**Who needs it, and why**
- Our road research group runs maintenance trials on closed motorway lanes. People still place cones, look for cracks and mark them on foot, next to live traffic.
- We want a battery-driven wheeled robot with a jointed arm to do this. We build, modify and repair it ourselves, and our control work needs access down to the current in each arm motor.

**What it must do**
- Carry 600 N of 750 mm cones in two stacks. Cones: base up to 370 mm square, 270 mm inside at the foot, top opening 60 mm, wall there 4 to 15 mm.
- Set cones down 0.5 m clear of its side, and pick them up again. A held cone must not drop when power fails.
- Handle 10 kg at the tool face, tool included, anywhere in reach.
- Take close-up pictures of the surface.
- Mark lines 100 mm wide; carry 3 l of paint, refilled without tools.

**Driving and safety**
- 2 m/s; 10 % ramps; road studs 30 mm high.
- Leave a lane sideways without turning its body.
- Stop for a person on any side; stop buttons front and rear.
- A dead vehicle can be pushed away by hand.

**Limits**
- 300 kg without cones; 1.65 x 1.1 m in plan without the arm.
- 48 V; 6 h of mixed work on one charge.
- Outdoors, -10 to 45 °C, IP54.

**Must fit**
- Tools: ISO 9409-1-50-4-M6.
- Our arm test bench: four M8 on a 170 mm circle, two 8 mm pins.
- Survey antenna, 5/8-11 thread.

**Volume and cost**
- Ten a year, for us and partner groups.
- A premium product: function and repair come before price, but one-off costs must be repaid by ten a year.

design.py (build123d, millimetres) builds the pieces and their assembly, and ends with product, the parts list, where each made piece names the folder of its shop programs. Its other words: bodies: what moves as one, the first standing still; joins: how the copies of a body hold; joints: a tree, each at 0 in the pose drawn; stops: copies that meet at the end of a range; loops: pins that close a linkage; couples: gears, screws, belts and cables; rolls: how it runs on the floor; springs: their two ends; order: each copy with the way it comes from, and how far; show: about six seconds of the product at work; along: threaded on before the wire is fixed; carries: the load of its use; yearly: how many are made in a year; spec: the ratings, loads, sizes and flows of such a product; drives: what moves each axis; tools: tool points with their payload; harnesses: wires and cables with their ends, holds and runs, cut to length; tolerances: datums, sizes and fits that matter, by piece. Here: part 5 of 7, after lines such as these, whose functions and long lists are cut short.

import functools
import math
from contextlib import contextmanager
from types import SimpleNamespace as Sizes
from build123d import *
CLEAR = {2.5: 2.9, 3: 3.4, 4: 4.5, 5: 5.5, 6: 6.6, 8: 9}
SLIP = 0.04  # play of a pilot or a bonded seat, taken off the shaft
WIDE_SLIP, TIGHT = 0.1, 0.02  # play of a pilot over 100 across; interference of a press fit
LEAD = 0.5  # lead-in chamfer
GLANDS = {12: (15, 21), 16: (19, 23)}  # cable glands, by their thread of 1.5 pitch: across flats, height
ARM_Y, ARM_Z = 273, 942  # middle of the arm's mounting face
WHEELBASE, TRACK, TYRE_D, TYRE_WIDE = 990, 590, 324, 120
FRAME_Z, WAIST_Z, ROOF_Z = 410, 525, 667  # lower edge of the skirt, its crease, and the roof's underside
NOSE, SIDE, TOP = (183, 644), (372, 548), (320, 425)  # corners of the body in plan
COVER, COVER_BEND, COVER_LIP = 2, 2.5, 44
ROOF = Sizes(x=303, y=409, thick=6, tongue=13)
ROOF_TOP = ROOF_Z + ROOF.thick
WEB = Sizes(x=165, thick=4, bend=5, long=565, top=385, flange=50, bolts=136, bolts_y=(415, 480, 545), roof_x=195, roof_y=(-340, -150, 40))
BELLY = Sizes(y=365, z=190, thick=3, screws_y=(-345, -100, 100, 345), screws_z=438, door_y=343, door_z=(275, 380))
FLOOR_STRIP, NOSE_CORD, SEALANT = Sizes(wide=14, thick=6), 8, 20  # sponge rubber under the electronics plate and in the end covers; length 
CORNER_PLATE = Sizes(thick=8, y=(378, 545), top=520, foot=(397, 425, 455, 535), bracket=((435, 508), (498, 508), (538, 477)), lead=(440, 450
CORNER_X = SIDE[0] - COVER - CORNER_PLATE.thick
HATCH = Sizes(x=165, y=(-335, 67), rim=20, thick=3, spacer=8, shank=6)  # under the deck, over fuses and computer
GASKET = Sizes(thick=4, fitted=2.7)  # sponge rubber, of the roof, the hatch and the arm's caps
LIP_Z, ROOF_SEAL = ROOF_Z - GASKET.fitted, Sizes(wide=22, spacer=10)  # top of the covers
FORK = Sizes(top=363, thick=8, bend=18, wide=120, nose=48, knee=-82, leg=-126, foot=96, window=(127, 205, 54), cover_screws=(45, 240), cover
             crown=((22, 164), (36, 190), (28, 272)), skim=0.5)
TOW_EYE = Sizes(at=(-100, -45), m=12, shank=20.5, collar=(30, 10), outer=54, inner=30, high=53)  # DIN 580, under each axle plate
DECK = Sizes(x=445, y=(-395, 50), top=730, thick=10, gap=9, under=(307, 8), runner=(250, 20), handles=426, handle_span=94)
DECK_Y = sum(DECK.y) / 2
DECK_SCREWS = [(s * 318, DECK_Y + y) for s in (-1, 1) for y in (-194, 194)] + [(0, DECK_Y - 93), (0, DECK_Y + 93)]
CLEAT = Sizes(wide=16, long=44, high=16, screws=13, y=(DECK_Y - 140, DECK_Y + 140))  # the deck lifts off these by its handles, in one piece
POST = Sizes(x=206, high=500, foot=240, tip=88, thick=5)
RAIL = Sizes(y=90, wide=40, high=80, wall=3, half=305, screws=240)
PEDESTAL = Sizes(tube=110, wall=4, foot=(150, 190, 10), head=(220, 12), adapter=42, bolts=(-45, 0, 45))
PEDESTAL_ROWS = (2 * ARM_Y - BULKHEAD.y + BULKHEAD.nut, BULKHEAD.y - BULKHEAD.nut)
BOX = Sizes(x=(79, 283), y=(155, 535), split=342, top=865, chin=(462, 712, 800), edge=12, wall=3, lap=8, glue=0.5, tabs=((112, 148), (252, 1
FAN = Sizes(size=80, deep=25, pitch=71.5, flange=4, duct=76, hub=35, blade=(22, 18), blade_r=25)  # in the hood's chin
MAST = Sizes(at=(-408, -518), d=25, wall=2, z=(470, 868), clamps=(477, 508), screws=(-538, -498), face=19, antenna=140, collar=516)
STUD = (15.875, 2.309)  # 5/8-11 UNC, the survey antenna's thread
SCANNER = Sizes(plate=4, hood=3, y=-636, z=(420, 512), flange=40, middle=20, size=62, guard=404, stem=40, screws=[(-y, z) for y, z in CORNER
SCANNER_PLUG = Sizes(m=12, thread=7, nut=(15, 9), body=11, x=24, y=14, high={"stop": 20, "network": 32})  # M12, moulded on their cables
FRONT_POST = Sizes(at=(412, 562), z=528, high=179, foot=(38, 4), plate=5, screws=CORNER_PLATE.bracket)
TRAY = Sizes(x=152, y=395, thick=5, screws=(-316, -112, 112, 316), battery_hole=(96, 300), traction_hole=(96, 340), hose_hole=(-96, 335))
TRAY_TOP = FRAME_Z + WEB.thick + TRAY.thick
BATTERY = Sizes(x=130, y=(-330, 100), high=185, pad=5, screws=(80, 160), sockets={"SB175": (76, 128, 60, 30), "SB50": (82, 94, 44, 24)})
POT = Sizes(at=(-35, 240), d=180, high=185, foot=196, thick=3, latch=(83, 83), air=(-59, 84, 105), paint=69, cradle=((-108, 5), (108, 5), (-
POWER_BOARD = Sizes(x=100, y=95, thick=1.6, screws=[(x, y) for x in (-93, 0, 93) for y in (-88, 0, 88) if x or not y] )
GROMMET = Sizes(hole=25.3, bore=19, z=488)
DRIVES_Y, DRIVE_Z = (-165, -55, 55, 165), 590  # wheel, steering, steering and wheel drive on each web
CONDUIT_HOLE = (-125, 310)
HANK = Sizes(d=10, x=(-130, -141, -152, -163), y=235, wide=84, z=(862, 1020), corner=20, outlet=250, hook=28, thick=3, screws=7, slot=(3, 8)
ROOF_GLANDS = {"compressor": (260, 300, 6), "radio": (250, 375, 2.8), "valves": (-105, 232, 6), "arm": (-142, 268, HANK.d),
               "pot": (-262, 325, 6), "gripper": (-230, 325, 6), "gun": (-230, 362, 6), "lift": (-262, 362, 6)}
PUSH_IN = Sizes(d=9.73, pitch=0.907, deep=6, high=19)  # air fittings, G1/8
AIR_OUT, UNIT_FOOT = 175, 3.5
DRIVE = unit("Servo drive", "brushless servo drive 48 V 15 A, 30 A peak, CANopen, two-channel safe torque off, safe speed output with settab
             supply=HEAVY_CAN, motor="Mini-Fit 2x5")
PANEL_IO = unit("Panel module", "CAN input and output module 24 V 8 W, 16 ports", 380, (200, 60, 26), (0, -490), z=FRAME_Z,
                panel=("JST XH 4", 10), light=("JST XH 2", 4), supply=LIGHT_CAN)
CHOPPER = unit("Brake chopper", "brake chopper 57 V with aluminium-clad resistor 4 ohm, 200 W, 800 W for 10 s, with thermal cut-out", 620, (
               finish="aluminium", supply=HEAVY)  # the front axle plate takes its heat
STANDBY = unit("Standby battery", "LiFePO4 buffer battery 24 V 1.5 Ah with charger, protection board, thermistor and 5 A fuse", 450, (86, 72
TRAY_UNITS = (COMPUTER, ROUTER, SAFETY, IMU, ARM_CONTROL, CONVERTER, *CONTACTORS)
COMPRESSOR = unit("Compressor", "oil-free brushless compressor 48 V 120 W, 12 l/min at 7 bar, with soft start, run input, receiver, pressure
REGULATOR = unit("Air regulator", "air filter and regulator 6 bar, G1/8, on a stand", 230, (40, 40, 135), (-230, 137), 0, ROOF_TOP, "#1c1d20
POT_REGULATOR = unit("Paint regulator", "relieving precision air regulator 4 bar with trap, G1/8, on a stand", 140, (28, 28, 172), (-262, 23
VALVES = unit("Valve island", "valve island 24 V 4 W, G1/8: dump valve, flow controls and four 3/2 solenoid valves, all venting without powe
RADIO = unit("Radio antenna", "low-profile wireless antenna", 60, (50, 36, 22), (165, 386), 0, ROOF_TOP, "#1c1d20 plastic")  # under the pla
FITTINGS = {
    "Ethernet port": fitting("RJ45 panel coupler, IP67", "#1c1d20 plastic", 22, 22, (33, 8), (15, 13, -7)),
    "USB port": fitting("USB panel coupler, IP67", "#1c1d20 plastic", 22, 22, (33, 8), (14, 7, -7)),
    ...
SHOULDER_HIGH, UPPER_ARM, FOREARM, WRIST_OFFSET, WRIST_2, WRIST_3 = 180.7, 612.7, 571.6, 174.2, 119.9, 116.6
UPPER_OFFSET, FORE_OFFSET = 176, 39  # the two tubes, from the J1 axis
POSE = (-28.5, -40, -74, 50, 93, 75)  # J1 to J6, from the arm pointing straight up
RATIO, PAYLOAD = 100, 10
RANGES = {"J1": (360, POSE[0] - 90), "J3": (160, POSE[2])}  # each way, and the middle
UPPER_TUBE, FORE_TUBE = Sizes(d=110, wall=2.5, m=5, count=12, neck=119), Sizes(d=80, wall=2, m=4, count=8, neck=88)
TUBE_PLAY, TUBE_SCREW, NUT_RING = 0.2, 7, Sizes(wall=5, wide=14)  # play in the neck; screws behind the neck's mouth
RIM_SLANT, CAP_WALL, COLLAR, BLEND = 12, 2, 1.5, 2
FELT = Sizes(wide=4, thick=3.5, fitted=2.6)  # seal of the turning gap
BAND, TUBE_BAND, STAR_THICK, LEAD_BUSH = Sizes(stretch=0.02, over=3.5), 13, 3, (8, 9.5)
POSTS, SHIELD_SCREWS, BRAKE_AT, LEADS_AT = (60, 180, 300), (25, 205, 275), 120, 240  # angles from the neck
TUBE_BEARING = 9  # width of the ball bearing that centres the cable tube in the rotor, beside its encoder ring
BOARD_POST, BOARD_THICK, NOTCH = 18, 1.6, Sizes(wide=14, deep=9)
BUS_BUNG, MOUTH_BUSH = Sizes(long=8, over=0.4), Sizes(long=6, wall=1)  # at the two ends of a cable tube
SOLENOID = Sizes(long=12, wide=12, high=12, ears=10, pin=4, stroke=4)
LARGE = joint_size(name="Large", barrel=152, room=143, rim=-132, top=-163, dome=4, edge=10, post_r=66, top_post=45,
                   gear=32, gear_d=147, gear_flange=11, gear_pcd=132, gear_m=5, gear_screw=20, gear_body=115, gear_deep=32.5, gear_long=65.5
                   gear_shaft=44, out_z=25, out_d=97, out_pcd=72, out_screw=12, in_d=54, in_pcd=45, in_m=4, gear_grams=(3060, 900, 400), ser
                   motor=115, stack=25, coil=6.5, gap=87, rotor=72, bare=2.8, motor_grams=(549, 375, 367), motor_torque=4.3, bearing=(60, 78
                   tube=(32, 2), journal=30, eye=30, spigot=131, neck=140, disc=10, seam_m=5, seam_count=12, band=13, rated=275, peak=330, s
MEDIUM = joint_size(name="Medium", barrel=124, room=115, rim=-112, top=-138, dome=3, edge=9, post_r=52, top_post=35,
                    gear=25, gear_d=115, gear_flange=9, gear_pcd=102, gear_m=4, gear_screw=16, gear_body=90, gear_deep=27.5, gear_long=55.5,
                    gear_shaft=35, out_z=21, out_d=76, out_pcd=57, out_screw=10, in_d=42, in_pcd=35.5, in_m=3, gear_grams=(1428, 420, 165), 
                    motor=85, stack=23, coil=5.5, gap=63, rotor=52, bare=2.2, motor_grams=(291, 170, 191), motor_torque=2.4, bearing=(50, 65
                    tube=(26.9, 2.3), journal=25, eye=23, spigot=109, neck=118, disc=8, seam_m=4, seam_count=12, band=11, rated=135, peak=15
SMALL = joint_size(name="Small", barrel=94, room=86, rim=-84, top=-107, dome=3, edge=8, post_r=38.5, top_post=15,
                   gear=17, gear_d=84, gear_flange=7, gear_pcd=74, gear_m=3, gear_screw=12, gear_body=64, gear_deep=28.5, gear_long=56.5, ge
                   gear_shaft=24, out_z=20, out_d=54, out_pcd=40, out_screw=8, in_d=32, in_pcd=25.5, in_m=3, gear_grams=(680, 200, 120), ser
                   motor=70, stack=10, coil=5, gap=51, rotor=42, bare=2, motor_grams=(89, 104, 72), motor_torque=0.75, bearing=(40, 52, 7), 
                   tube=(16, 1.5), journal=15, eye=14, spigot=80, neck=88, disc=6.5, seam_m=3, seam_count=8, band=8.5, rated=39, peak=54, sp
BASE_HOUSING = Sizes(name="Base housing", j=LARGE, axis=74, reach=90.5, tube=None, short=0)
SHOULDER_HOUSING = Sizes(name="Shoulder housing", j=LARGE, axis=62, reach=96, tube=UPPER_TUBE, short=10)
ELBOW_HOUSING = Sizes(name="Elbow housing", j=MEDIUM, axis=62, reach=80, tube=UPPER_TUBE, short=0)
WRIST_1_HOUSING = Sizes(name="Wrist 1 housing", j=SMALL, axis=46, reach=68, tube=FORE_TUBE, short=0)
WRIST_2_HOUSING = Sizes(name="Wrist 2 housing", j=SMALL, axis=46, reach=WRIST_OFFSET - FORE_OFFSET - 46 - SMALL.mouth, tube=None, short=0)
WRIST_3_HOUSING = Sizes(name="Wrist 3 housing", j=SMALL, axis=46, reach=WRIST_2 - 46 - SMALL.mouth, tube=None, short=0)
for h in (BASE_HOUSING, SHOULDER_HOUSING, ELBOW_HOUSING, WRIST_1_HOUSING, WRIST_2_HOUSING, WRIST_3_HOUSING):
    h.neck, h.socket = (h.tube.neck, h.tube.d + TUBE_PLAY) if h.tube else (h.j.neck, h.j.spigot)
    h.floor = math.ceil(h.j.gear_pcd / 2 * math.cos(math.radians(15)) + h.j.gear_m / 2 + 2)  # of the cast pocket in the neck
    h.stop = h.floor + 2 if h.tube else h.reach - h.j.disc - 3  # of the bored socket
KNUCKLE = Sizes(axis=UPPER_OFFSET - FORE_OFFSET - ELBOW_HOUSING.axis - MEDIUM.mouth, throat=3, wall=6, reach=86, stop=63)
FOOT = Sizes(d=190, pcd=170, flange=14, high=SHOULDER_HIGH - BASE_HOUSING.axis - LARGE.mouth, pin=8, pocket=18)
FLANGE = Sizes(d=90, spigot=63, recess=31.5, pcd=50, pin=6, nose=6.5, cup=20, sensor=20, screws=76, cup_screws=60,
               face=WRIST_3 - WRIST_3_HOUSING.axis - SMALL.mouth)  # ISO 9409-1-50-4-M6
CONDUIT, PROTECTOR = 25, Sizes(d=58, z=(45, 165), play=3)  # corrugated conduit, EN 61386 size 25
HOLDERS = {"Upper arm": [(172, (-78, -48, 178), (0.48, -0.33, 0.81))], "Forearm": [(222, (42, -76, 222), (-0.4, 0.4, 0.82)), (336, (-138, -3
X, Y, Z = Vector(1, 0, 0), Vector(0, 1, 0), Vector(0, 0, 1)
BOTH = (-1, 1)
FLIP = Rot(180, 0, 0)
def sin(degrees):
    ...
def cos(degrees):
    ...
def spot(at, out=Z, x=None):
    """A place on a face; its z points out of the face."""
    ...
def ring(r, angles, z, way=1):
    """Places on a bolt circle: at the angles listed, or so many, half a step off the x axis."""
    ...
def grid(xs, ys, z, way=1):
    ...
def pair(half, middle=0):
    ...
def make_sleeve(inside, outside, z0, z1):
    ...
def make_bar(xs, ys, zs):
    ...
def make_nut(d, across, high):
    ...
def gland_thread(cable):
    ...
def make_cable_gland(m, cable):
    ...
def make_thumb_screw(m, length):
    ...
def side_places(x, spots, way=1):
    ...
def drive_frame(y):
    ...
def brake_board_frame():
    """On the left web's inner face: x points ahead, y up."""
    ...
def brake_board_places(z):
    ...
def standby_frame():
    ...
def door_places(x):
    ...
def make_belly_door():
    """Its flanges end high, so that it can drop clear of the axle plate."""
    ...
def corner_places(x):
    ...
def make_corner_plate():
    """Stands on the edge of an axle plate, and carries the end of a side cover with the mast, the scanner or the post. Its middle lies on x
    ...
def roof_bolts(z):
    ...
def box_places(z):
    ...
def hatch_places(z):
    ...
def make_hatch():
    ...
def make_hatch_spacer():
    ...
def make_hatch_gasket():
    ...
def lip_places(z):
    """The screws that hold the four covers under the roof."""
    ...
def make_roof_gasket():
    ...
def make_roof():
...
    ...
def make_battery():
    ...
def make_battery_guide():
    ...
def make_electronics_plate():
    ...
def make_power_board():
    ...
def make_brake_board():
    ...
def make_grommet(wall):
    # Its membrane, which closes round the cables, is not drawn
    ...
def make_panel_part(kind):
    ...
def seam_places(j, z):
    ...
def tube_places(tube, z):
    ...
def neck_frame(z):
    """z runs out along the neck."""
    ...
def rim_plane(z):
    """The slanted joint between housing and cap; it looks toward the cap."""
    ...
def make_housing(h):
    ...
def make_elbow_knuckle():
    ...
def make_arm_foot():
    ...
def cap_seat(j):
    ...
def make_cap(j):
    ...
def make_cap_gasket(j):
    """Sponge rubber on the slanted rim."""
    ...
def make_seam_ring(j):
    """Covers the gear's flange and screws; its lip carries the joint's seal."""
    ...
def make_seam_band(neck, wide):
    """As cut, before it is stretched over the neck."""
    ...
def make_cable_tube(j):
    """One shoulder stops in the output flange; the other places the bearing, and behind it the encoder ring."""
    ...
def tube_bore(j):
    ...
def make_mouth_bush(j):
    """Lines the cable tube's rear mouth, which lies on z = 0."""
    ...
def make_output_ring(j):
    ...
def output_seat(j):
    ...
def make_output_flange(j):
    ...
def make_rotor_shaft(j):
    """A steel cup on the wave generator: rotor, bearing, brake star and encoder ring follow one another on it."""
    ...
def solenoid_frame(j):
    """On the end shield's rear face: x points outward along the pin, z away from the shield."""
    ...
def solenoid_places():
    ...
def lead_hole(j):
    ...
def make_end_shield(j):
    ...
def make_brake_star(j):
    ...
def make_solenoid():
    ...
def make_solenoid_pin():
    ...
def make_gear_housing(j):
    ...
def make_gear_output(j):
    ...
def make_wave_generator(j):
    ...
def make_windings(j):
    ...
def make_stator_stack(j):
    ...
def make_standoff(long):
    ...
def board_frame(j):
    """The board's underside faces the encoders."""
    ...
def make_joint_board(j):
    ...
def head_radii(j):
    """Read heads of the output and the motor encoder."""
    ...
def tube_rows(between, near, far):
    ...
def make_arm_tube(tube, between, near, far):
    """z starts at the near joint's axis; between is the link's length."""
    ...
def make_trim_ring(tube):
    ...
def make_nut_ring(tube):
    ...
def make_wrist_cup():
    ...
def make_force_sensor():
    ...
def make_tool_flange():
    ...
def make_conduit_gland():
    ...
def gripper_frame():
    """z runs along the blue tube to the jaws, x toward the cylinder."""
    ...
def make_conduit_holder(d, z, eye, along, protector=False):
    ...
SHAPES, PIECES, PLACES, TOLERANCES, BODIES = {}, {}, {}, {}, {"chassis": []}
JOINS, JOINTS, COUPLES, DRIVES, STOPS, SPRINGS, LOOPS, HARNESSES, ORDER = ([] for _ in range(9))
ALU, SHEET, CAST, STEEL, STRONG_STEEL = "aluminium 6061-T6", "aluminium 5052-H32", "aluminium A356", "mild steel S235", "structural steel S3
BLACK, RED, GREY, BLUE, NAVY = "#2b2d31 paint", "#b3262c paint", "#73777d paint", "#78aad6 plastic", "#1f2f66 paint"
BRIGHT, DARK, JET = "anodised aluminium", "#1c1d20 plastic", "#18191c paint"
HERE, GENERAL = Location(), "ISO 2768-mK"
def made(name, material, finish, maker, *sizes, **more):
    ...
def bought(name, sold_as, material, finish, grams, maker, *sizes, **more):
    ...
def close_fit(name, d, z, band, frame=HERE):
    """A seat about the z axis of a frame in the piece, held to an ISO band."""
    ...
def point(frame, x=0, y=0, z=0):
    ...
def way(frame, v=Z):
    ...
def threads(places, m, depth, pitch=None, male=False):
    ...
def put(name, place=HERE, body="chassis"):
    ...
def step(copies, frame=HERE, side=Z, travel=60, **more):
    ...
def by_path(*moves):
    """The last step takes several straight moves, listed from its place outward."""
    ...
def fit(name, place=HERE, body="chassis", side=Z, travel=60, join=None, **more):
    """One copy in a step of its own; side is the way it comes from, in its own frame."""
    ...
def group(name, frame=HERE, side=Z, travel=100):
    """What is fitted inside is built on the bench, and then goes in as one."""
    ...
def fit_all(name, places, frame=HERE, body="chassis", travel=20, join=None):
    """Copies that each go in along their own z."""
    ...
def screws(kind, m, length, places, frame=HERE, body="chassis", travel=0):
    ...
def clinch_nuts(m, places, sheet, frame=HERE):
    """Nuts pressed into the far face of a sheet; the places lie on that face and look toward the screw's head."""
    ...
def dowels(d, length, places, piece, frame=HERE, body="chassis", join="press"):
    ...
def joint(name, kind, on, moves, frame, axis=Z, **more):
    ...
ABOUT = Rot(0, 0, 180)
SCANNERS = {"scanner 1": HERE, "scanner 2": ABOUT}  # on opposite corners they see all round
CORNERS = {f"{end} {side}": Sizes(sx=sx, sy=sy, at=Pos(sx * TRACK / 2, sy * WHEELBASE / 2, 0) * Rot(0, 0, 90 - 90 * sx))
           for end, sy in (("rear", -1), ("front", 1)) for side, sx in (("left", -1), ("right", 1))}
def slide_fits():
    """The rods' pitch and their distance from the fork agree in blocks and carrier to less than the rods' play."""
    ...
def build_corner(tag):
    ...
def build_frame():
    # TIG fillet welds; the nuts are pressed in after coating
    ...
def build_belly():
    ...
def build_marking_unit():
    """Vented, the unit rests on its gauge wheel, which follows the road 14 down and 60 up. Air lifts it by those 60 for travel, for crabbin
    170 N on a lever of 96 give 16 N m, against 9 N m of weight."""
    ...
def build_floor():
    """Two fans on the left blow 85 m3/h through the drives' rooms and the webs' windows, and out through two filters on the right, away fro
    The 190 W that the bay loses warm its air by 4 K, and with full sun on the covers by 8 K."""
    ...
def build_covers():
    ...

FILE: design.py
def build_top():
    with group("roof"):
        roof = fit(made("Roof", SHEET, BLACK, make_roof))
        fit(made("Hatch gasket", "foam", "black rubber", make_hatch_gasket), Pos(0, 0, ROOF_TOP), join=(roof, "glue"))
        gasket = fit(made("Roof gasket", "foam", "black rubber", make_roof_gasket), Pos(0, 0, ROOF_Z - GASKET.thick), side=-Z, join=(roof, "glue"))
        spacer = bought("Roof spacer", f"aluminium spacer 5.5 x {ROOF_SEAL.spacer} x {GASKET.fitted}", "aluminium", "aluminium", None, make_sleeve, CLEAR[5], ROOF_SEAL.spacer, 0, GASKET.fitted)
        fit_all(spacer, [p * FLIP for p in lip_places(ROOF_Z)], join=(gasket, "press"))
        fit_unit(COMPRESSOR)
        fit_unit(RADIO)
        fit_air_unit(VALVES, make_valve_island)
        fit_air_unit(REGULATOR, make_regulator, REGULATOR, (75, 110), 30)
        fit_air_unit(POT_REGULATOR, make_regulator, POT_REGULATOR, (80, 128), 24)
        conduit_gland(Pos(*CONDUIT_HOLE, ROOF_TOP), ROOF.thick)
        for line, (x, y, d) in ROOF_GLANDS.items():
            TIES["gland", line] = cable_gland(d, Pos(x, y, ROOF_TOP))
    screws("Button", 6, 16, roof_bolts(ROOF_TOP))
    screws("Cap", 8, 16, grid(PEDESTAL.bolts, [-PEDESTAL_ROWS[1]], ROOF_TOP))
    screws("Button", 5, 16, lip_places(ROOF_TOP))
    p, at = PEDESTAL, Pos(0, ARM_Y, 0)
    with group("pedestal"):  # MAG fillet welds
        foot = fit(made("Pedestal foot", STEEL, BLACK, make_pedestal_foot), at * Pos(0, 0, ROOF_TOP))
        column = fit(made("Pedestal column", STEEL, BLACK, make_pedestal_column), at * Pos(0, 0, ROOF_TOP + p.foot[2]), join=(foot, "weld"))
        fit(made("Pedestal head", STEEL, BLACK, make_pedestal_head), at * Pos(0, 0, pedestal_head_z()), join=(column, "weld"))
    screws("Cap", 8, 30, pedestal_places(ROOF_TOP + p.foot[2]), at)
    adapter = fit(made("Arm adapter", ALU, BRIGHT, make_arm_adapter), at * Pos(0, 0, ARM_Z - p.adapter))
    dowels(FOOT.pin, 20, ring(FOOT.pcd / 2, (90, 270), ARM_Z - 12), adapter, at)
    TIES["gland", "adapter"] = cable_gland(HANK.d, at * Pos(0, 0, ARM_Z - p.adapter) * lead_outlet())
    fit(made("Cable hook", SHEET, JET, make_cable_hook), at * Pos(0, 0, pedestal_head_z()), side=-X, travel=30)
    screws("Button", 5, 12, hook_places(p.head[0] / 2 + HANK.thick), at * Pos(0, 0, pedestal_head_z()))
    fit(made("Cross rail", "aluminium 6063-T6", BRIGHT, make_cross_rail), spot((0, RAIL.y, ROOF_TOP), X, Y), travel=2 * RAIL.half)
    screws("Cap", 6, 10, grid(pair(RAIL.screws), [RAIL.y], ROOF_TOP + RAIL.wall), travel=RAIL.high + 12)


def build_hood():
    """It comes off the finished robot: up, out from under the pedestal's head, and up over the compressor."""
    fan = "axial fan 80 x 80 x 25, 48 V 2.4 W, 64 m3/h, IP55"
    with group("hood"):
        front = fit(made("Box front half", "ASA", DARK, make_box_half, True))
        step([put(bought("Hood fan", fan, "PBT", DARK, 44, make_fan_frame, FAN), fan_frame()), put(bought("Hood fan rotor", fan, "PBT", DARK, 30, make_fan_rotor, FAN), fan_frame())], fan_frame(), Z, 30)
        screws("Cap", 4, 35, fan_places(-BOX.wall, -1), fan_frame())
        fit_all(bought("Nut M4, thread lock", "ISO4032 M4", None, "zinc steel", None, make_nut, 4, 7, 3.2), fan_places(FAN.deep), fan_frame(), travel=12)
        fit(made("Box rear half", "ASA", DARK, make_box_half, False), side=-Y, join=(front, "glue"))
    by_path([0, 0, 15], [BOX.shift, 0, 0], [0, 0, 135], [220, 0, 0])
    screws("Button", 4, 10, box_places(ROOF_TOP + BOX.tab))


def build_deck():
    d, (under, lower, upper) = DECK, deck_levels()
    with group("hatch"):
        hatch = fit(made("Hatch", SHEET, BLACK, make_hatch), Pos(0, 0, ROOF_TOP + GASKET.fitted))
        spacer = bought("Hatch spacer", f"press-in spacer 4.5 x 8 x {GASKET.fitted}, knurled shank 6", "stainless steel", "stainless steel", None, make_hatch_spacer)
        fit_all(spacer, [p * FLIP for p in hatch_places(ROOF_TOP + GASKET.fitted)], join=(hatch, "press"))
    screws("Button", 4, 12, hatch_places(ROOF_TOP + GASKET.fitted + HATCH.thick))
    fit_all(made("Deck cleat", ALU, "aluminium", make_deck_cleat), cleat_frames())
    screws("Button", 6, 25, [c * p for c in cleat_frames() for p in cleat_places(CLEAT.high)])
    with group("deck"):
        fit_all(made("Deck runner", ALU, BLACK, make_deck_runner), [Pos(x, 0, ROOF_TOP) for x in pair(d.runner[0])])
        fit(made("Under plate", SHEET, "aluminium", make_under_plate), Pos(0, 0, under))
        fit(made("Lower deck", SHEET, "aluminium", make_lower_deck), Pos(0, 0, lower))
        screws("Countersunk", 6, 35, runner_places(lower + d.thick))
        fit_all(bought("Deck spacer", "aluminium spacer 6.6 x 20 x 9", "aluminium", "aluminium", 7, make_sleeve, CLEAR[6], 20, 0, d.gap), [Pos(*xy, lower + d.thick) for xy in DECK_SCREWS])
        with group("cone deck"):  # TIG tack welds
            deck = fit(made("Upper deck", SHEET, "aluminium", make_upper_deck), Pos(0, 0, upper))
            for name, from_top, turned in (("Cross fin", True, 0), ("Long fin", False, 90)):
                for x in pair(POST.x):
                    fit(made(name, SHEET, "aluminium", make_post_fin, from_top), Pos(x, DECK_Y, d.top) * Rot(0, 0, turned) * Rot(90, 0, 0), side=Y, travel=POST.high + 10, join=(deck, "weld"))
            fit_all(bought("Deck handle", "bridge handle, 94 between holes", "PA6-GF30", DARK, 50, make_handle), [Pos(x, DECK_Y, d.top) for x in pair(d.handles)])
            screws("Cap", 6, 20, handle_places(d.top + 10))
        screws("Countersunk", 6, 30, [Pos(*xy, d.top) for xy in DECK_SCREWS])
    screws("Cap", 6, 35, [p for s in BOTH for p in side_places(s * (d.runner[0] + d.runner[1] / 2), [(y, ROOF_TOP + CLEAT.high / 2) for y in CLEAT.y], s)])


def build_outside():
    m, s = MAST, SCANNER
    for z in m.clamps:
        fit(made("Mast clamp", ALU, JET, make_mast_clamp), Pos(*m.at, z), side=-X)
    screws("Cap", 5, 65, side_places(m.at[0] - m.face, [(y, z) for y in m.screws for z in m.clamps], -1))
    with group("mast"):
        mast = fit(made("Mast", ALU, JET, make_mast), Pos(*m.at, m.z[0]))
        fit(made("Mast collar", ALU, JET, make_mast_collar), Pos(*m.at, m.collar), side=-Z, travel=100, join=(mast, "glue"))
        fit(bought("Mast bush", "rubber tube-end bush 21, with cable hole", "rubber EPDM", "black rubber", None, make_sleeve, 12, m.d - 2 * m.wall, 0, 10), Pos(*m.at, m.z[0]), side=-Z, join=(mast, "glue"))
        fit(made("Antenna stud", "stainless steel 303", "stainless steel", make_antenna_stud, threads=threads([Pos(0, 0, 22)], STUD[0], 14, STUD[1], True)), Pos(*m.at, m.z[1]), join=(mast, "glue"))
        fit(bought("GNSS antenna", "survey GNSS antenna 140, 5/8-11 thread", "ASA", "#dfe0ee plastic", 320, make_antenna, threads=threads([Pos(0, 0, 20)], STUD[0], 15, STUD[1])), Pos(*m.at, m.z[1] + 4))
    screws("Cap", 5, 10, side_places(m.at[0] - m.d / 2 - 10, [(m.at[1], z) for z in m.clamps], -1))
    for name, turned in SCANNERS.items():
        with group(name, turned, X):
            at, lidar = turned * scanner_frame(), "safety laser scanner, 270 degrees, protective field 5 m, two stop outputs, two pairs of field-select inputs, 24 V 4 W, Ethernet"
            fit(made("Scanner bracket", STEEL, RED, make_scanner_bracket), turned)
            fit(made("Scanner hood", STRONG_STEEL, BLACK, make_scanner_hood), at, side=X)
            tapped = threads(scanner_places(s.hood), 4, 9) + threads(scanner_top_places(s.z[1] - s.hood), 3, 7) + threads(scanner_sockets(), SCANNER_PLUG.m, SCANNER_PLUG.thread + 1, 1)
            step([put(bought("Laser scanner", lidar, "aluminium", "#c4c6c2 paint", 210, make_scanner, threads=tapped), at),
                  put(bought("Laser scanner window", lidar, "polycarbonate", "#111114 plastic", 40, make_sleeve, 0, 48, -34, 0), at * Pos(s.hood + s.size / 2, 0, s.z[1] - s.hood - 56))], at, X, 90)
            screws("Cap", 4, 12, scanner_places(-s.plate), at)
            screws("Button", 3, 8, scanner_top_places(s.z[1]), at)
            for (lead, high), place, pins in zip(SCANNER_PLUG.high.items(), scanner_sockets(), ("A-coded", "X-coded")):
                fit(bought(f"Scanner {lead} plug", f"moulded M12 plug, eight pins, {pins}", "polyurethane", DARK, 8, make_scanner_plug, high,
                           threads=threads([HERE], SCANNER_PLUG.m, SCANNER_PLUG.thread, 1, True)), at * place)
        screws("Button", 5, 12, side_places(SIDE[0] + s.plate, s.screws), turned)
    with group("front post", HERE, X):
        fit(made("Post bracket", STEEL, RED, make_post_bracket))
        fit(made("Post foot", SHEET, GREY, make_post_foot), Pos(*FRONT_POST.at, FRONT_POST.z))
        fit(made("Front post", ALU, JET, make_front_post), Pos(*FRONT_POST.at, FRONT_POST.z + FRONT_POST.foot[1]))
        screws("Cap", 8, 25, [spot((*FRONT_POST.at, FRONT_POST.z - FRONT_POST.plate), -Z)])
    screws("Button", 5, 16, side_places(SIDE[0] + FRONT_POST.plate, FRONT_POST.screws))


def close_underside():
    fit_paint_pot()
    for turned in (HERE, ABOUT):
        with group(f"belly door {len(PLACES.get('Belly door', [])) + 1}", turned, -Y):
            clinch_nuts(5, door_places(WEB.x - COVER), fit(made("Belly door", SHEET, BLACK, make_belly_door), turned), turned)
        by_path(*(point(turned, 0, y, z) for y, z in ((-6, 0), (0, -20), (-50, 0))))
    screws("Button", 5, 10, door_places(WEB.x + BELLY.thick))
    thumb_screws(5, 10, door_places(WEB.x + BELLY.thick), ABOUT)
    for tag, c in CORNERS.items():
        fit(made("Leg cover", "PA12", DARK, make_leg_cover), c.at, f"fork {tag}", -X, 40)
        screws("Cap", 4, 16, leg_cover_places(FORK.leg - FORK.cover_foot), c.at, f"fork {tag}", 50)


def build_base():
    build_frame()
    build_belly()
    for end, turned in (("rear", HERE), ("front", ABOUT)):
        with group(f"{end} axle", HERE, -Z, 220):
            at = turned * Pos(0, -WHEELBASE / 2, 0)
            plate = fit(made("Axle plate", ALU, RED, make_axle_plate), at)
            fit(bought("Tow eye", "eye bolt DIN580 M12, 340 kg, steel C15E, zinc-plated", "forged steel C15E", "zinc steel", 163, make_tow_eye,
                       threads=threads([HERE], TOW_EYE.m, TOW_EYE.shank, male=True)), at * tow_eye_place())
            fit(bought("Floor strip", f"self-adhesive sponge rubber strip {FLOOR_STRIP.wide} x {FLOOR_STRIP.thick}, 230 long", "foam", "black rubber", None, make_bar,
                       pair(WEB.x - WEB.flange), (0, FLOOR_STRIP.wide), (0, FLOOR_STRIP.thick)), turned * Pos(0, -TRAY.y, FRAME_Z), join=(plate, "glue"))
            build_corner(f"{end} left")
            build_corner(f"{end} right")
        screws("Cap", 8, 20, grid(pair(WEB.bolts), [-y for y in WEB.bolts_y], FRAME_Z + WEB.thick), turned)
    slide_fits()
    build_floor()
    build_marking_unit()
    for turned in (HERE, ABOUT):
        for s in BOTH:
            at = turned * Pos(s * (CORNER_X + CORNER_PLATE.thick / 2), 0) * ABOUT
            fit(made("Corner plate", SHEET, RED, make_corner_plate), at, side=X * -s)
            screws("Button", 6, 16, [p if s < 0 else p * FLIP for p in corner_places(-s * CORNER_PLATE.thick / 2)], at)
    build_electrics()
    build_covers()
    build_outside()
    build_top()
    build_hood()
    close_underside()
    build_deck()


# ================================================================ Electrics
PANEL_FITTED, TIES = [], {}


def fit_unit(u, at=None):
    at = at or unit_frame(u)
    copy = fit(bought(u.name, u.sold_as, "aluminium", u.finish, u.grams, make_unit, u), at)
    screws("Cap", 4, 8, unit_places(u, UNIT_FOOT), at)
    return copy


def fit_air_unit(u, *maker):
    at, ports, f = unit_frame(u), air_ports(u), PUSH_IN
    gauges, male = [] if u is VALVES else [gauge_place(u)], threads([HERE], f.d, f.deep, f.pitch, True)
    fit(bought(u.name, u.sold_as, "aluminium", u.finish, u.grams, *maker, threads=threads([*ports.values(), *gauges], f.d, f.deep + 2, f.pitch)), at)
    screws("Cap", 4, 8, unit_places(u, UNIT_FOOT), at)
    for name, place in ports.items():
        tube = 8 if u is REGULATOR or (u is VALVES and name == "in") else 6
        TIES[u.name, name] = fit(bought(f"Push-in fitting {tube}", f"push-in pneumatic fitting G1/8, {tube} mm tube, straight, blue polymer body, 10 bar", "PBT", "#2468c8 plastic", 7,
                                        make_push_in_fitting, tube, threads=male), at * place, travel=8)
    fit_all(bought("Pressure gauge", "pressure gauge 26, 0 to 10 bar, G1/8 at the back", "stainless steel", "stainless steel", 22, make_pressure_gauge, threads=male), gauges, at, travel=8)


def grommets(wall, places, frame=HERE):
    name = bought(f"Grommet for {wall} mm", f"membrane grommet, bore 19, for a 25 hole in a {wall} mm wall", "rubber EPDM", "black rubber", 3, make_grommet, wall)
    fit_all(name, places, frame, travel=15)


def cable_gland(d, place, body="chassis"):
    """Seals and grips one round cable or hose; returns that hold."""
    m = gland_thread(d)
    name = bought(f"Cable gland M{m} on {d:g}", f"cable gland M{m} x 1.5, nylon, IP68, closed on {d:g} mm", "PA6", DARK, m / 2 - 2, make_cable_gland, m, d, threads=threads([HERE], m, 8, 1.5, True))
    return {"by": fit(name, place, body, travel=15), "at": point(place, z=GLANDS[m][1] - 5), "along": way(place)}


def gland_nut(place, body="chassis"):
    fit(bought("Gland nut M16", "lock nut M16 x 1.5 for a cable gland", "brass", "nickel", 2.8, make_nut, 16, 19, 3, threads=threads([Pos(0, 0, 3)], 16, 3, 1.5)), place, body)


def thumb_screws(m, length, places, frame=HERE):
    name = bought(f"Thumb screw M{m}x{length}", f"knurled thumb screw DIN 653 M{m} x {length}, with locking patch", "stainless steel", "stainless steel", None, make_thumb_screw, m, length,
                  threads=threads([HERE], m, length, male=True))
    fit_all(name, places, frame, travel=length + 4)


def panel_nut(d, place, body="chassis"):
    name = bought(f"Panel nut M{d}", f"thin panel nut M{d} x 1", "brass", "nickel", round(d * d / 90, 1), make_nut, d, d + 4, 3, threads=threads([Pos(0, 0, 3)], d, 3, 1))
    fit(name, place * FLIP, body, travel=40)


def panel_fitting(kind, at, wall):
    f = FITTINGS[kind]
    name = bought(kind, f.sold_as, "polyamide", f.finish, round(f.thread ** 2 * (f.deep + 8) / 800), make_panel_part, kind, threads=threads([HERE], f.thread, 9, 1, True))
    PANEL_FITTED.append((fit(name, at), kind, at))
    panel_nut(f.thread, at * Pos(0, 0, -wall))


def fit_battery():
    floor = BELLY.z + BELLY.thick
    fit_all(made("Battery guide", "acetal (POM)", DARK, make_battery_guide), [Pos(x, 0, floor) for x in pair(BATTERY.screws[0])])
    fit(bought("Battery", "LiFePO4 battery 48 V 60 Ah, 2880 Wh, 90 A, with protection board, thermistor, remote on-off input, and two outlets with fuses of 70 A and 25 A",
               "steel case", "#26282c paint", 25000, make_battery, threads=threads(battery_places(0), 6, 12)), Pos(0, 0, floor + BATTERY.pad), side=-Y, travel=480)
    screws("Button", 6, 16, battery_places(BELLY.z))


def fit_paint_pot():
    """To be filled, it is uncoupled and slides out through the belly's front door; no tool is needed."""
    fit(bought("Paint pot", "pressure pot 3.5 l with regulator, vent, safety valve and two shut-off couplings, filled", "stainless steel", "stainless steel", 7500, make_paint_pot),
        pot_frame(), side=Y, travel=520)
    thumb_screws(5, 10, [Pos(*POT.latch, POT.thick)], pot_frame())


def build_electrics():
    b = POWER_BOARD
    with group("electronics", HERE, -Y, 960):
        fit(made("Electronics plate", SHEET, "aluminium", make_electronics_plate))
        standoffs(BOARD_POST, [Pos(*xy, TRAY_TOP) for xy in b.screws], HERE, "chassis")
        fit(made("Power board", "FR4", "green", make_power_board), Pos(0, 0, TRAY_TOP + BOARD_POST))
        screws("Cap", 3, 6, [Pos(*xy, TRAY_TOP + BOARD_POST + b.thick) for xy in b.screws])
        grommets(TRAY.thick, [Pos(*xy, TRAY_TOP) for xy in (TRAY.battery_hole, TRAY.traction_hole, TRAY.hose_hole)])
        for u in TRAY_UNITS:
            fit_unit(u)
    by_path([0, 0, 12], [0, -960, 0])
    screws("Cap", 5, 12, grid(pair(WEB.bolts), TRAY.screws, TRAY_TOP))
    fit_unit(PANEL_IO)
    fit_unit(CHOPPER)
    fit_unit(STANDBY, standby_frame())
    by_path([-70, 0, 0], [0, 0, 200])
    standoffs(BOARD_POST, brake_board_places(0), brake_board_frame(), "chassis")
    fit(made("Brake board", "FR4", "green", make_brake_board), brake_board_frame() * Pos(0, 0, BOARD_POST))
    screws("Cap", 3, 6, brake_board_places(BOARD_POST + BOARD_THICK), brake_board_frame())
    for turned in (HERE, ABOUT):
        grommets(WEB.thick, side_places(WEB.x, [(y, GROMMET.z) for y in DRIVES_Y]), turned)
    for s in BOTH:
        TIES["light", s] = [tie(spot((s * (WEB.x - WEB.thick), y, 500), -X * s, Y), f"Frame web-{1 + (s < 0)}") for y in (365, 0, -365)]
    TIES["gun"] = tie(spot((WEB.x, 0, 462), X, Y), "Frame web-1")
    TIES["antenna"] = outrigger_tie(-1, -1, 335)
    for c in CORNERS.values():
        c.frame_tie = tie(spot((c.sx * WEB.x, c.sy * 215, 515), X * c.sx, Y), f"Frame web-{1 + (c.sx < 0)}")
        turned = HERE if c.sx > 0 else ABOUT
        c.drives = [(fit_unit(DRIVE, at), at) for at in (turned * drive_frame(c.sx * c.sy * y) for y in DRIVES_Y[2:])]


# ================================================================ Arm, from the foot out
MOUNT = Pos(0, ARM_Y, ARM_Z)
SHOULDER = MOUNT * Pos(0, 0, SHOULDER_HIGH) * Rot(0, 0, POSE[0])
UPPER = SHOULDER * Rot(POSE[1], 0, 0)
FORE = UPPER * Pos(0, 0, UPPER_ARM) * Rot(POSE[2], 0, 0)
WRIST_A = FORE * Pos(WRIST_OFFSET, 0, FOREARM) * Rot(POSE[3], 0, 0)
WRIST_B = WRIST_A * Pos(0, 0, WRIST_2) * Rot(0, 0, POSE[4])

ELBOW_SEAT, WRIST_SEAT = UPPER_OFFSET - ELBOW_HOUSING.axis, WRIST_1_HOUSING.axis
# Each module: housing, its frame and body, and the frame and body of its output
MODULES = {
    "J1": (BASE_HOUSING, SHOULDER * spot((0, 0, -BASE_HOUSING.axis), -Z, X), "shoulder", MOUNT * spot((0, 0, SHOULDER_HIGH - BASE_HOUSING.axis), -Z, X), "chassis"),
    "J2": (SHOULDER_HOUSING, UPPER * spot((UPPER_OFFSET - SHOULDER_HOUSING.axis, 0, 0), -X, Z), "upper arm", SHOULDER * spot((UPPER_OFFSET - SHOULDER_HOUSING.axis, 0, 0), -X, Z), "shoulder"),
    "J3": (ELBOW_HOUSING, UPPER * spot((ELBOW_SEAT, 0, UPPER_ARM), -X, -Z), "upper arm", FORE * spot((ELBOW_SEAT, 0, 0), -X, Z), "forearm"),
    "J4": (WRIST_1_HOUSING, FORE * spot((FORE_OFFSET + WRIST_SEAT, 0, FOREARM), X, -Z), "forearm", WRIST_A * spot((FORE_OFFSET + WRIST_SEAT - WRIST_OFFSET, 0, 0), X, Z), "wrist 1"),
    "J5": (WRIST_2_HOUSING, WRIST_A * spot((0, 0, WRIST_SEAT), Z, -X), "wrist 1", WRIST_B * spot((0, 0, WRIST_SEAT - WRIST_2), Z, X), "wrist 2"),
    "J6": (WRIST_3_HOUSING, WRIST_B * spot((WRIST_SEAT, 0, 0), X, -Z), "wrist 2", WRIST_B * spot((WRIST_SEAT, 0, 0), X, -Z) * Rot(0, 0, POSE[5]), "wrist 3"),
}
KNUCKLE_AT = MODULES["J3"][3] * Pos(0, 0, MEDIUM.mouth)
CUP_AT = MODULES["J6"][3] * Pos(0, 0, SMALL.mouth)
TOOL = CUP_AT * Pos(0, 0, FLANGE.face)
FITTED = {}  # the copies of each module that wires reach


def seam_band(neck, wide, place, body, on):
    fit(made(f"Seam band {neck}x{wide:.0f}", "rubber EPDM", "black rubber", make_seam_band, neck, wide), place, body, join=(on, "press"), in_place="threaded")


def module_fits(h):
    """Every seat that centres the rotor in the stator, or one link on the next."""
    j, (d, outside, _) = h.j, h.j.bearing
    bores = {j.gear_body: -10, j.motor: j.stator - 5, j.shield: j.seat - 1}
    for name, seats in ((h.name, [(size, z, "H8") for size, z in bores.items()]),
                        (f"{j.name} end shield", ((outside + SLIP, j.seat - 2, "JS7"), (j.shield - j.play, j.seat - 2, "js7"))),
                        (f"{j.name} rotor shaft", ((d + TIGHT, j.seat - 2, "js6"), (j.rotor - SLIP, j.stator - 5, "js7"), (j.in_d, j.input + 1, "H7"), (j.cup + SLIP / 2, j.back - 4, "H7"))),
                        (f"{j.name} output flange", ((j.spigot - j.play, j.mouth + 1, "js7"), (j.out_d, j.out_z - 1, "H7"), (j.journal, j.out_z + 3, "H7"))),
                        (f"{j.name} cable tube", ((j.journal - SLIP / 2, j.back - 4, "h7"), (j.journal - SLIP / 2, j.out_z + 3, "h7")))):
        for seat in seats:
            close_fit(name, *seat)
    close_fit(h.name, h.socket, h.reach - 1, "H8", neck_frame(-h.axis))


def build_module(tag):
    """One joint on the bench, complete but for its cap."""
    h, at, link, out, driven = MODULES[tag]
    j, n, rotor = h.j, h.j.name, f"{tag} rotor"
    torques = "{} N m at 2000 rpm, mean {}, peak {}".format(*j.gear_torque)
    gear = f"{j.series}strain wave reducer size {j.gear}, {RATIO} to 1, {torques}, hollow shaft {j.gear_bore}, raised output on a crossed roller bearing"
    motor = f"frameless torque motor {j.motor} x {j.stack}, bore {j.rotor}, {j.motor_torque} N m, 48 V, wound for {j.speed * RATIO // 6} rpm"
    housing = fit(made(h.name, CAST, GREY, make_housing, h), at, link)
    stack, coils = step([put(bought(f"{n} stator", motor + ", stator", "laminated silicon steel", "steel", j.motor_grams[0], make_stator_stack, j), at, link),
                         put(bought(f"{n} windings", motor + ", stator", "copper", "copper", j.motor_grams[1], make_windings, j), at, link)], at, -Z if j.motor > j.gear_body else Z, 100)
    JOINS.append([stack, housing, "glue"])
    with group(f"{tag} gear", at, Z, 120):
        case, output, wave = step([
            put(bought(f"{n} reducer housing", gear, "alloy steel", "grey steel", j.gear_grams[0], make_gear_housing, j), at, link),
            put(bought(f"{n} reducer output", gear, "bearing steel", "bright steel", j.gear_grams[1], make_gear_output, j,
                       threads=threads(ring(j.out_pcd / 2, 12, j.out_z), j.gear_m, 1.5 * j.gear_m)), out, driven),
            put(bought(f"{n} wave generator", gear, "alloy steel", "bright steel", j.gear_grams[2], make_wave_generator, j,
                       threads=threads(ring(j.in_pcd / 2, 6, j.input, -1), j.in_m, 5)), at, rotor)])
        shaft = fit(made(f"{n} rotor shaft", "alloy steel 42CrMo4", "blackened steel", make_rotor_shaft, j), at, rotor, -Z)
        screws("Cap", j.in_m, 8, ring(j.in_pcd / 2, 6, j.input - 4, -1), at, rotor)
        magnets = fit(bought(f"{n} rotor", motor + ", rotor", "steel ring with neodymium magnets", "nickel", j.motor_grams[2], make_sleeve,
                             j.rotor, j.gap - 1.2, j.stator - j.stack - 2, j.stator + 2), at, rotor, -Z, 80, (shaft, "glue"))
    screws("Cap", j.gear_m, j.gear_screw, ring(j.gear_pcd / 2, 12, j.gear_flange), at, link)
    cover = fit(made(f"{n} seam ring", "PA12", "#73777d plastic", make_seam_ring, j), at, link, join=(housing, "glue"))  # on sealant that can be cut
    fit(bought(f"{n} joint seal", f"greased felt ring {j.spigot - FELT.wide} x {j.spigot + FELT.wide} x {FELT.thick}", "felt", "grey felt", None,
               make_sleeve, *pair(FELT.wide, j.spigot), 0, FELT.thick), at * Pos(0, 0, j.mouth - COLLAR - FELT.fitted), link, join=(cover, "glue"))
    with group(f"{tag} output", at, Z, 160):
        flange = fit(made(f"{n} output flange", ALU, BRIGHT, make_output_flange, j), out, driven)
        liner = fit(made(f"{n} cable tube", ALU, "aluminium", make_cable_tube, j), out, driven, -Z, 30, (flange, "glue"))
        bung_at = out * Pos(0, 0, j.out_z + j.disc - LEAD - BUS_BUNG.long / 2)
        bung = fit(bought(f"{n} bus bung", f"slit rubber cable bung {tube_bore(j):g} x {BUS_BUNG.long}, closed on {j.bus} mm", "rubber EPDM", "black rubber", None,
                          make_sleeve, j.bus, tube_bore(j) + BUS_BUNG.over, *pair(BUS_BUNG.long / 2)), bung_at, driven, Z, 20, (liner, "press"))
    screws("Cap", j.gear_m, j.out_screw, ring(j.out_pcd / 2, 12, output_seat(j)), out, driven)
    d, outside, wide = j.bearing
    bearing, grams = f"thin section bearing {d} x {outside} x {wide}, radial, C3", round((outside ** 2 - d ** 2) * wide / 470)
    outer, inner = step([put(bought(f"{n} bearing outer ring", bearing, "bearing steel", "steel", grams, make_sleeve, (d + outside) / 2 + 0.1, outside, j.seat - wide, j.seat), at, link),
                         put(bought(f"{n} bearing inner ring", bearing, "bearing steel", "steel", grams, make_sleeve, d, (d + outside) / 2, j.seat - wide, j.seat), at, rotor)], at, -Z, 100)
    JOINS.append([inner, shaft, "press"])
    with group(f"{tag} shield", at, -Z):
        shield, thick = fit(made(f"{n} end shield", ALU, "aluminium", make_end_shield, j), at, link, join=(outer, "glue")), j.seat - j.back
        fit_all(bought(f"Lead bush {thick:g}", f"nylon cable bush 8 x 9.5 x {thick:g}", "PA6", DARK, None, make_sleeve, *LEAD_BUSH, -thick, 0), lead_hole(j), at, link, join=(shield, "glue"))
        brake_at, solenoid = at * solenoid_frame(j), "pull solenoid 12 V 2 W, spring-extended brake pin, 4 mm stroke"
        coil, pin = step([put(bought("Brake solenoid", solenoid, "steel", "zinc steel", 11, make_solenoid), brake_at, link),
                          put(bought("Brake pin", solenoid, "hardened steel", "steel", 2, make_solenoid_pin), brake_at, f"{tag} brake pin")], brake_at)
        screws("Cap", 3, 5, solenoid_places(), brake_at, link)
    screws("Cap", 3, 10 if wide < 10 else 12, ring(j.post_r, SHIELD_SCREWS, j.back, -1), at, link)
    slip = fit(bought(f"{n} brake tolerance ring", f"tolerance ring {d - 2} x 3, slips at {j.slip} N m", "spring steel", "steel", 1.5,
                      make_sleeve, d - 2, j.star_bore, j.back - 8, j.back - 5), at, rotor, -Z, join=(shaft, "press"))
    fit(made(f"{n} brake star", "steel C45", "blackened steel", make_brake_star, j), at * Pos(0, 0, j.back - 8), rotor, -Z, join=(slip, "press"))
    fit(bought(f"{n} motor encoder ring", f"magnetic encoder ring on a steel hub, bore {d - 2}, incremental", "steel", "blackened steel", round(d * 0.6),
               make_sleeve, d - 2 + SLIP, d + 9, j.back - 14, j.back - 8.5), at, rotor, -Z, join=(shaft, "glue"))
    bearing, middle, zs = f"deep groove ball bearing {j.journal} x {j.cup} x {TUBE_BEARING}, shielded", (j.journal + j.cup) / 2, (j.back - TUBE_BEARING, j.back)
    races = step([put(bought(f"{n} tube bearing {race} ring", bearing, "bearing steel", "steel", round((j.cup ** 2 - j.journal ** 2) * TUBE_BEARING / 470), make_sleeve, *sizes, *zs), frame, body)
                  for race, sizes, frame, body in (("outer", (middle + 0.1, j.cup), at, rotor), ("inner", (j.journal, middle), out, driven))], at, -Z, 40)
    JOINS.extend([[races[0], shaft, "glue"], [races[1], liner, "glue"]])
    fit(bought(f"{n} output encoder ring", f"magnetic encoder ring on a steel hub, bore {j.journal}, absolute 19 bit", "steel", "blackened steel", j.tube[0], make_output_ring, j),
        out, driven, -Z, join=(liner, "glue"))
    fit(bought(f"{n} mouth bush", f"flanged nylon cable bush for a {tube_bore(j):g} bore", "PA6", DARK, None, make_mouth_bush, j), out * Pos(0, 0, j.back - 14), driven, -Z, 20, (liner, "glue"))
    standoffs(BOARD_POST, ring(j.post_r, POSTS, j.back, -1), at, link)
    with group(f"{tag} board", at, -Z):
        board = fit(made(f"{n} joint board", "FR4", "green", make_joint_board, j), at * board_frame(j), link)
        head = bought("Encoder read head", "magnetic encoder read head, SPI, 3.3 V, surface mount", "epoxy", DARK, 1, make_bar, pair(3), pair(4), (0, 3.2))
        fit_all(head, [Pos(-r, 0, 0) * FLIP for r in head_radii(j)], at * board_frame(j), link, join=(board, "solder"))
    posts = standoffs(j.top_post - h.short, ring(j.post_r, POSTS, j.board - BOARD_THICK, -1), at, link)
    module_fits(h)
    FITTED[tag] = Sizes(housing=housing, board=board, coils=coils, solenoid=coil, bung=bung, post=posts[-1])
    parent, child, sense = (driven, link, 1) if j is LARGE else (link, driven, -1)
    joint(tag, "hinge", parent, child, at, range=pair(*RANGES.get(tag, [360])))
    joint(rotor, "hinge", link, rotor, at)
    joint(f"{tag} brake", "slide", link, f"{tag} brake pin", brake_at * Pos(5, 0, SOLENOID.high / 2), -X, range=[0, SOLENOID.stroke])
    STOPS.extend({"joint": f"{tag} brake", "at": end, "between": [pin, coil]} for end in (0, SOLENOID.stroke))
    COUPLES.append({"follows": rotor, "drive": tag, "ratio": sense * RATIO, "between": [wave, case if j is LARGE else output], "unit": True})
    DRIVES.append({"joint": tag, "by": [stack, magnets], "rated": j.rated, "peak": j.peak, "speed": j.speed, "brake": True})
    DRIVES.append({"joint": f"{tag} brake", "by": [coil, pin], "rated": 1, "peak": 3, "speed": 200})


def standoffs(long, places, frame, body):
    stud = 4 if long == BOARD_POST else 6
    name = bought(f"Standoff M3x{long}", f"hexagon standoff M3 x {long}, male and female", "stainless steel", "stainless steel", round(long * 0.18, 1), make_standoff, long,
                  threads=threads([spot((0, 0, long))], 3, 7) + threads([HERE], 3, stud, male=True))
    return fit_all(name, places, frame, body, 60)


def close_seam(tag, neck):
    """Radial screws hold the neighbour's neck on a module's output flange; a band covers them."""
    h, _, _, out, driven = MODULES[tag]
    j = h.j
    screws("Countersunk", j.seam_m, 2 * j.seam_m + 2, seam_places(j, j.mouth + j.seam), out, driven)
    seam_band(j.neck, j.band, out * Pos(0, 0, j.mouth - COLLAR), driven, neck)


def close_tube(tube, mouth, body, neck):
    """mouth: the end of the neck, with z toward the tube."""
    screws("Countersunk", tube.m, 12, tube_places(tube, -TUBE_SCREW), mouth, body)
    seam_band(tube.neck, TUBE_BAND, mouth * FLIP, body, neck)


def fit_tube(name, tube, axis, between, near, far, body):
    """A tube with its two nut rings; axis starts at the near joint and points to the far one."""
    with group(name, axis):
        link = fit(made(f"{name} tube", ALU, BRIGHT, make_arm_tube, tube, between, near, far), axis, body)
        for z, side in zip(tube_rows(between, near, far), (-Z, Z)):
            fit(made(f"{name} nut ring", ALU, "aluminium", make_nut_ring, tube), axis * Pos(0, 0, z), body, side, join=(link, "glue"))
        conduit_holders(name, tube, axis, body, link)
        for place in (Pos(0, 0, near.reach), Pos(0, 0, between - far.reach) * FLIP):
            fit(made(f"{name} trim ring", ALU, BRIGHT, make_trim_ring, tube), axis * place, body, -Z, join=(link, "glue"))


def build_arm():
    foot = fit(made("Arm foot", ALU, BRIGHT, make_arm_foot), MOUNT)
    screws("Cap", 8, 70, ring(FOOT.pcd / 2, 4, FOOT.flange), MOUNT)
    with group("J1", MOUNT):
        build_module("J1")
    close_seam("J1", foot)
    with group("J2", SHOULDER, X):
        build_module("J2")
    close_seam("J2", FITTED["J1"].housing)
    axis = UPPER * Pos(UPPER_OFFSET, 0, 0)
    fit_tube("Upper arm", UPPER_TUBE, axis, UPPER_ARM, SHOULDER_HOUSING, ELBOW_HOUSING, "upper arm")
    close_tube(UPPER_TUBE, axis * Pos(0, 0, SHOULDER_HOUSING.reach), "upper arm", FITTED["J2"].housing)
    with group("J3", UPPER):
        build_module("J3")
    close_tube(UPPER_TUBE, axis * Pos(0, 0, UPPER_ARM - ELBOW_HOUSING.reach) * FLIP, "upper arm", FITTED["J3"].housing)
    knuckle = fit(made("Elbow knuckle", CAST, GREY, make_elbow_knuckle), KNUCKLE_AT, "forearm")
    close_seam("J3", knuckle)
    axis = FORE * Pos(FORE_OFFSET, 0, 0)
    fit_tube("Forearm", FORE_TUBE, axis, FOREARM, KNUCKLE, WRIST_1_HOUSING, "forearm")
    close_tube(FORE_TUBE, axis * Pos(0, 0, KNUCKLE.reach), "forearm", knuckle)
    with group("J4", FORE):
        build_module("J4")
    close_tube(FORE_TUBE, axis * Pos(0, 0, FOREARM - WRIST_1_HOUSING.reach) * FLIP, "forearm", FITTED["J4"].housing)
    with group("J5", WRIST_A, X):
        build_module("J5")
    close_seam("J4", FITTED["J5"].housing)
    with group("J6", WRIST_B):
        build_module("J6")
    close_seam("J5", FITTED["J6"].housing)
    f, hand = FLANGE, "wrist 3"
    with group("tool flange", CUP_AT):
        cup = fit(made("Wrist cup", ALU, BRIGHT, make_wrist_cup), CUP_AT, hand)
        fit(bought("Force sensor", "six-axis force and torque sensor 90 x 20, 48 V, RS-485, with M8 tool socket", "aluminium", BRIGHT, 240, make_force_sensor,
                   threads=threads(ring(f.cup_screws / 2, 6, 0, -1), 5, 9) + threads(ring(f.screws / 2, 8, f.sensor), 4, 9)), CUP_AT * Pos(0, 0, f.cup), hand)
        screws("Cap", 5, 12, ring(f.cup_screws / 2, 6, f.cup - 5, -1), CUP_AT, hand)
        fit(made("Tool flange", ALU, BRIGHT, make_tool_flange), TOOL, hand)
        screws("Countersunk", 4, 12, ring(f.screws / 2, 8, -f.nose), TOOL, hand)
    close_seam("J6", cup)
    for name, j, z in (("Arm foot", LARGE, FOOT.high - 2), ("Elbow knuckle", MEDIUM, 1), ("Wrist cup", SMALL, 1)):
        close_fit(name, j.spigot, z, "H8")
    for tag, (h, at, link, _, _) in MODULES.items():
        j, cap_at = h.j, at * Pos(0, 0, h.short)
        fit(made(f"{j.name} cap gasket", "foam", "black rubber", make_cap_gasket, j), cap_at * Location(rim_plane(j.rim)), link,
            (sin(RIM_SLANT), 0, cos(RIM_SLANT)), 80, (FITTED[tag].housing, "glue"))
        fit(made(f"{j.name} cap", "PA12", BLUE, make_cap, j), cap_at, link, -Z, 80)
        fit_all(bought("Sealing washer M3", "nylon sealing washer 3.1 x 6 x 0.5", "PA6", DARK, None, make_sleeve, 3.1, 6, 0, 0.5), ring(j.post_r, POSTS, cap_seat(j) - 3, -1), cap_at, link)
        screws("Button", 3, 8, ring(j.post_r, POSTS, cap_seat(j) - 3.5, -1), cap_at, link)


# ================================================================ Tool
HELD = []  # conduit holders: copy, middle of the eye, its direction
GRIP = TOOL * gripper_frame()


def conduit_holders(name, tube, axis, body, link):
    for z, eye, along in HOLDERS[name]:
        piece = bought(f"Conduit holder {len(HELD) + 1}", f"conduit clip on a swivel{'' if HELD else ' with protector'}, with strap for a {tube.d} tube, no. {len(HELD) + 1}",
                       "PA6", DARK, 55 if HELD else 150, make_conduit_holder, tube.d, z, eye, along, not HELD)
        HELD.append((fit(piece, axis, body, Z, 420, (link, "clamp")), point(axis, *eye), way(axis, along)))


def conduit_gland(at, wall):
    fit(bought("Conduit gland", f"conduit gland M25 for a {CONDUIT} conduit", "PA6", DARK, 20, make_conduit_gland, threads=threads([HERE], 25, 11, 1, True)), at)
    panel_nut(25, at * Pos(0, 0, -wall))
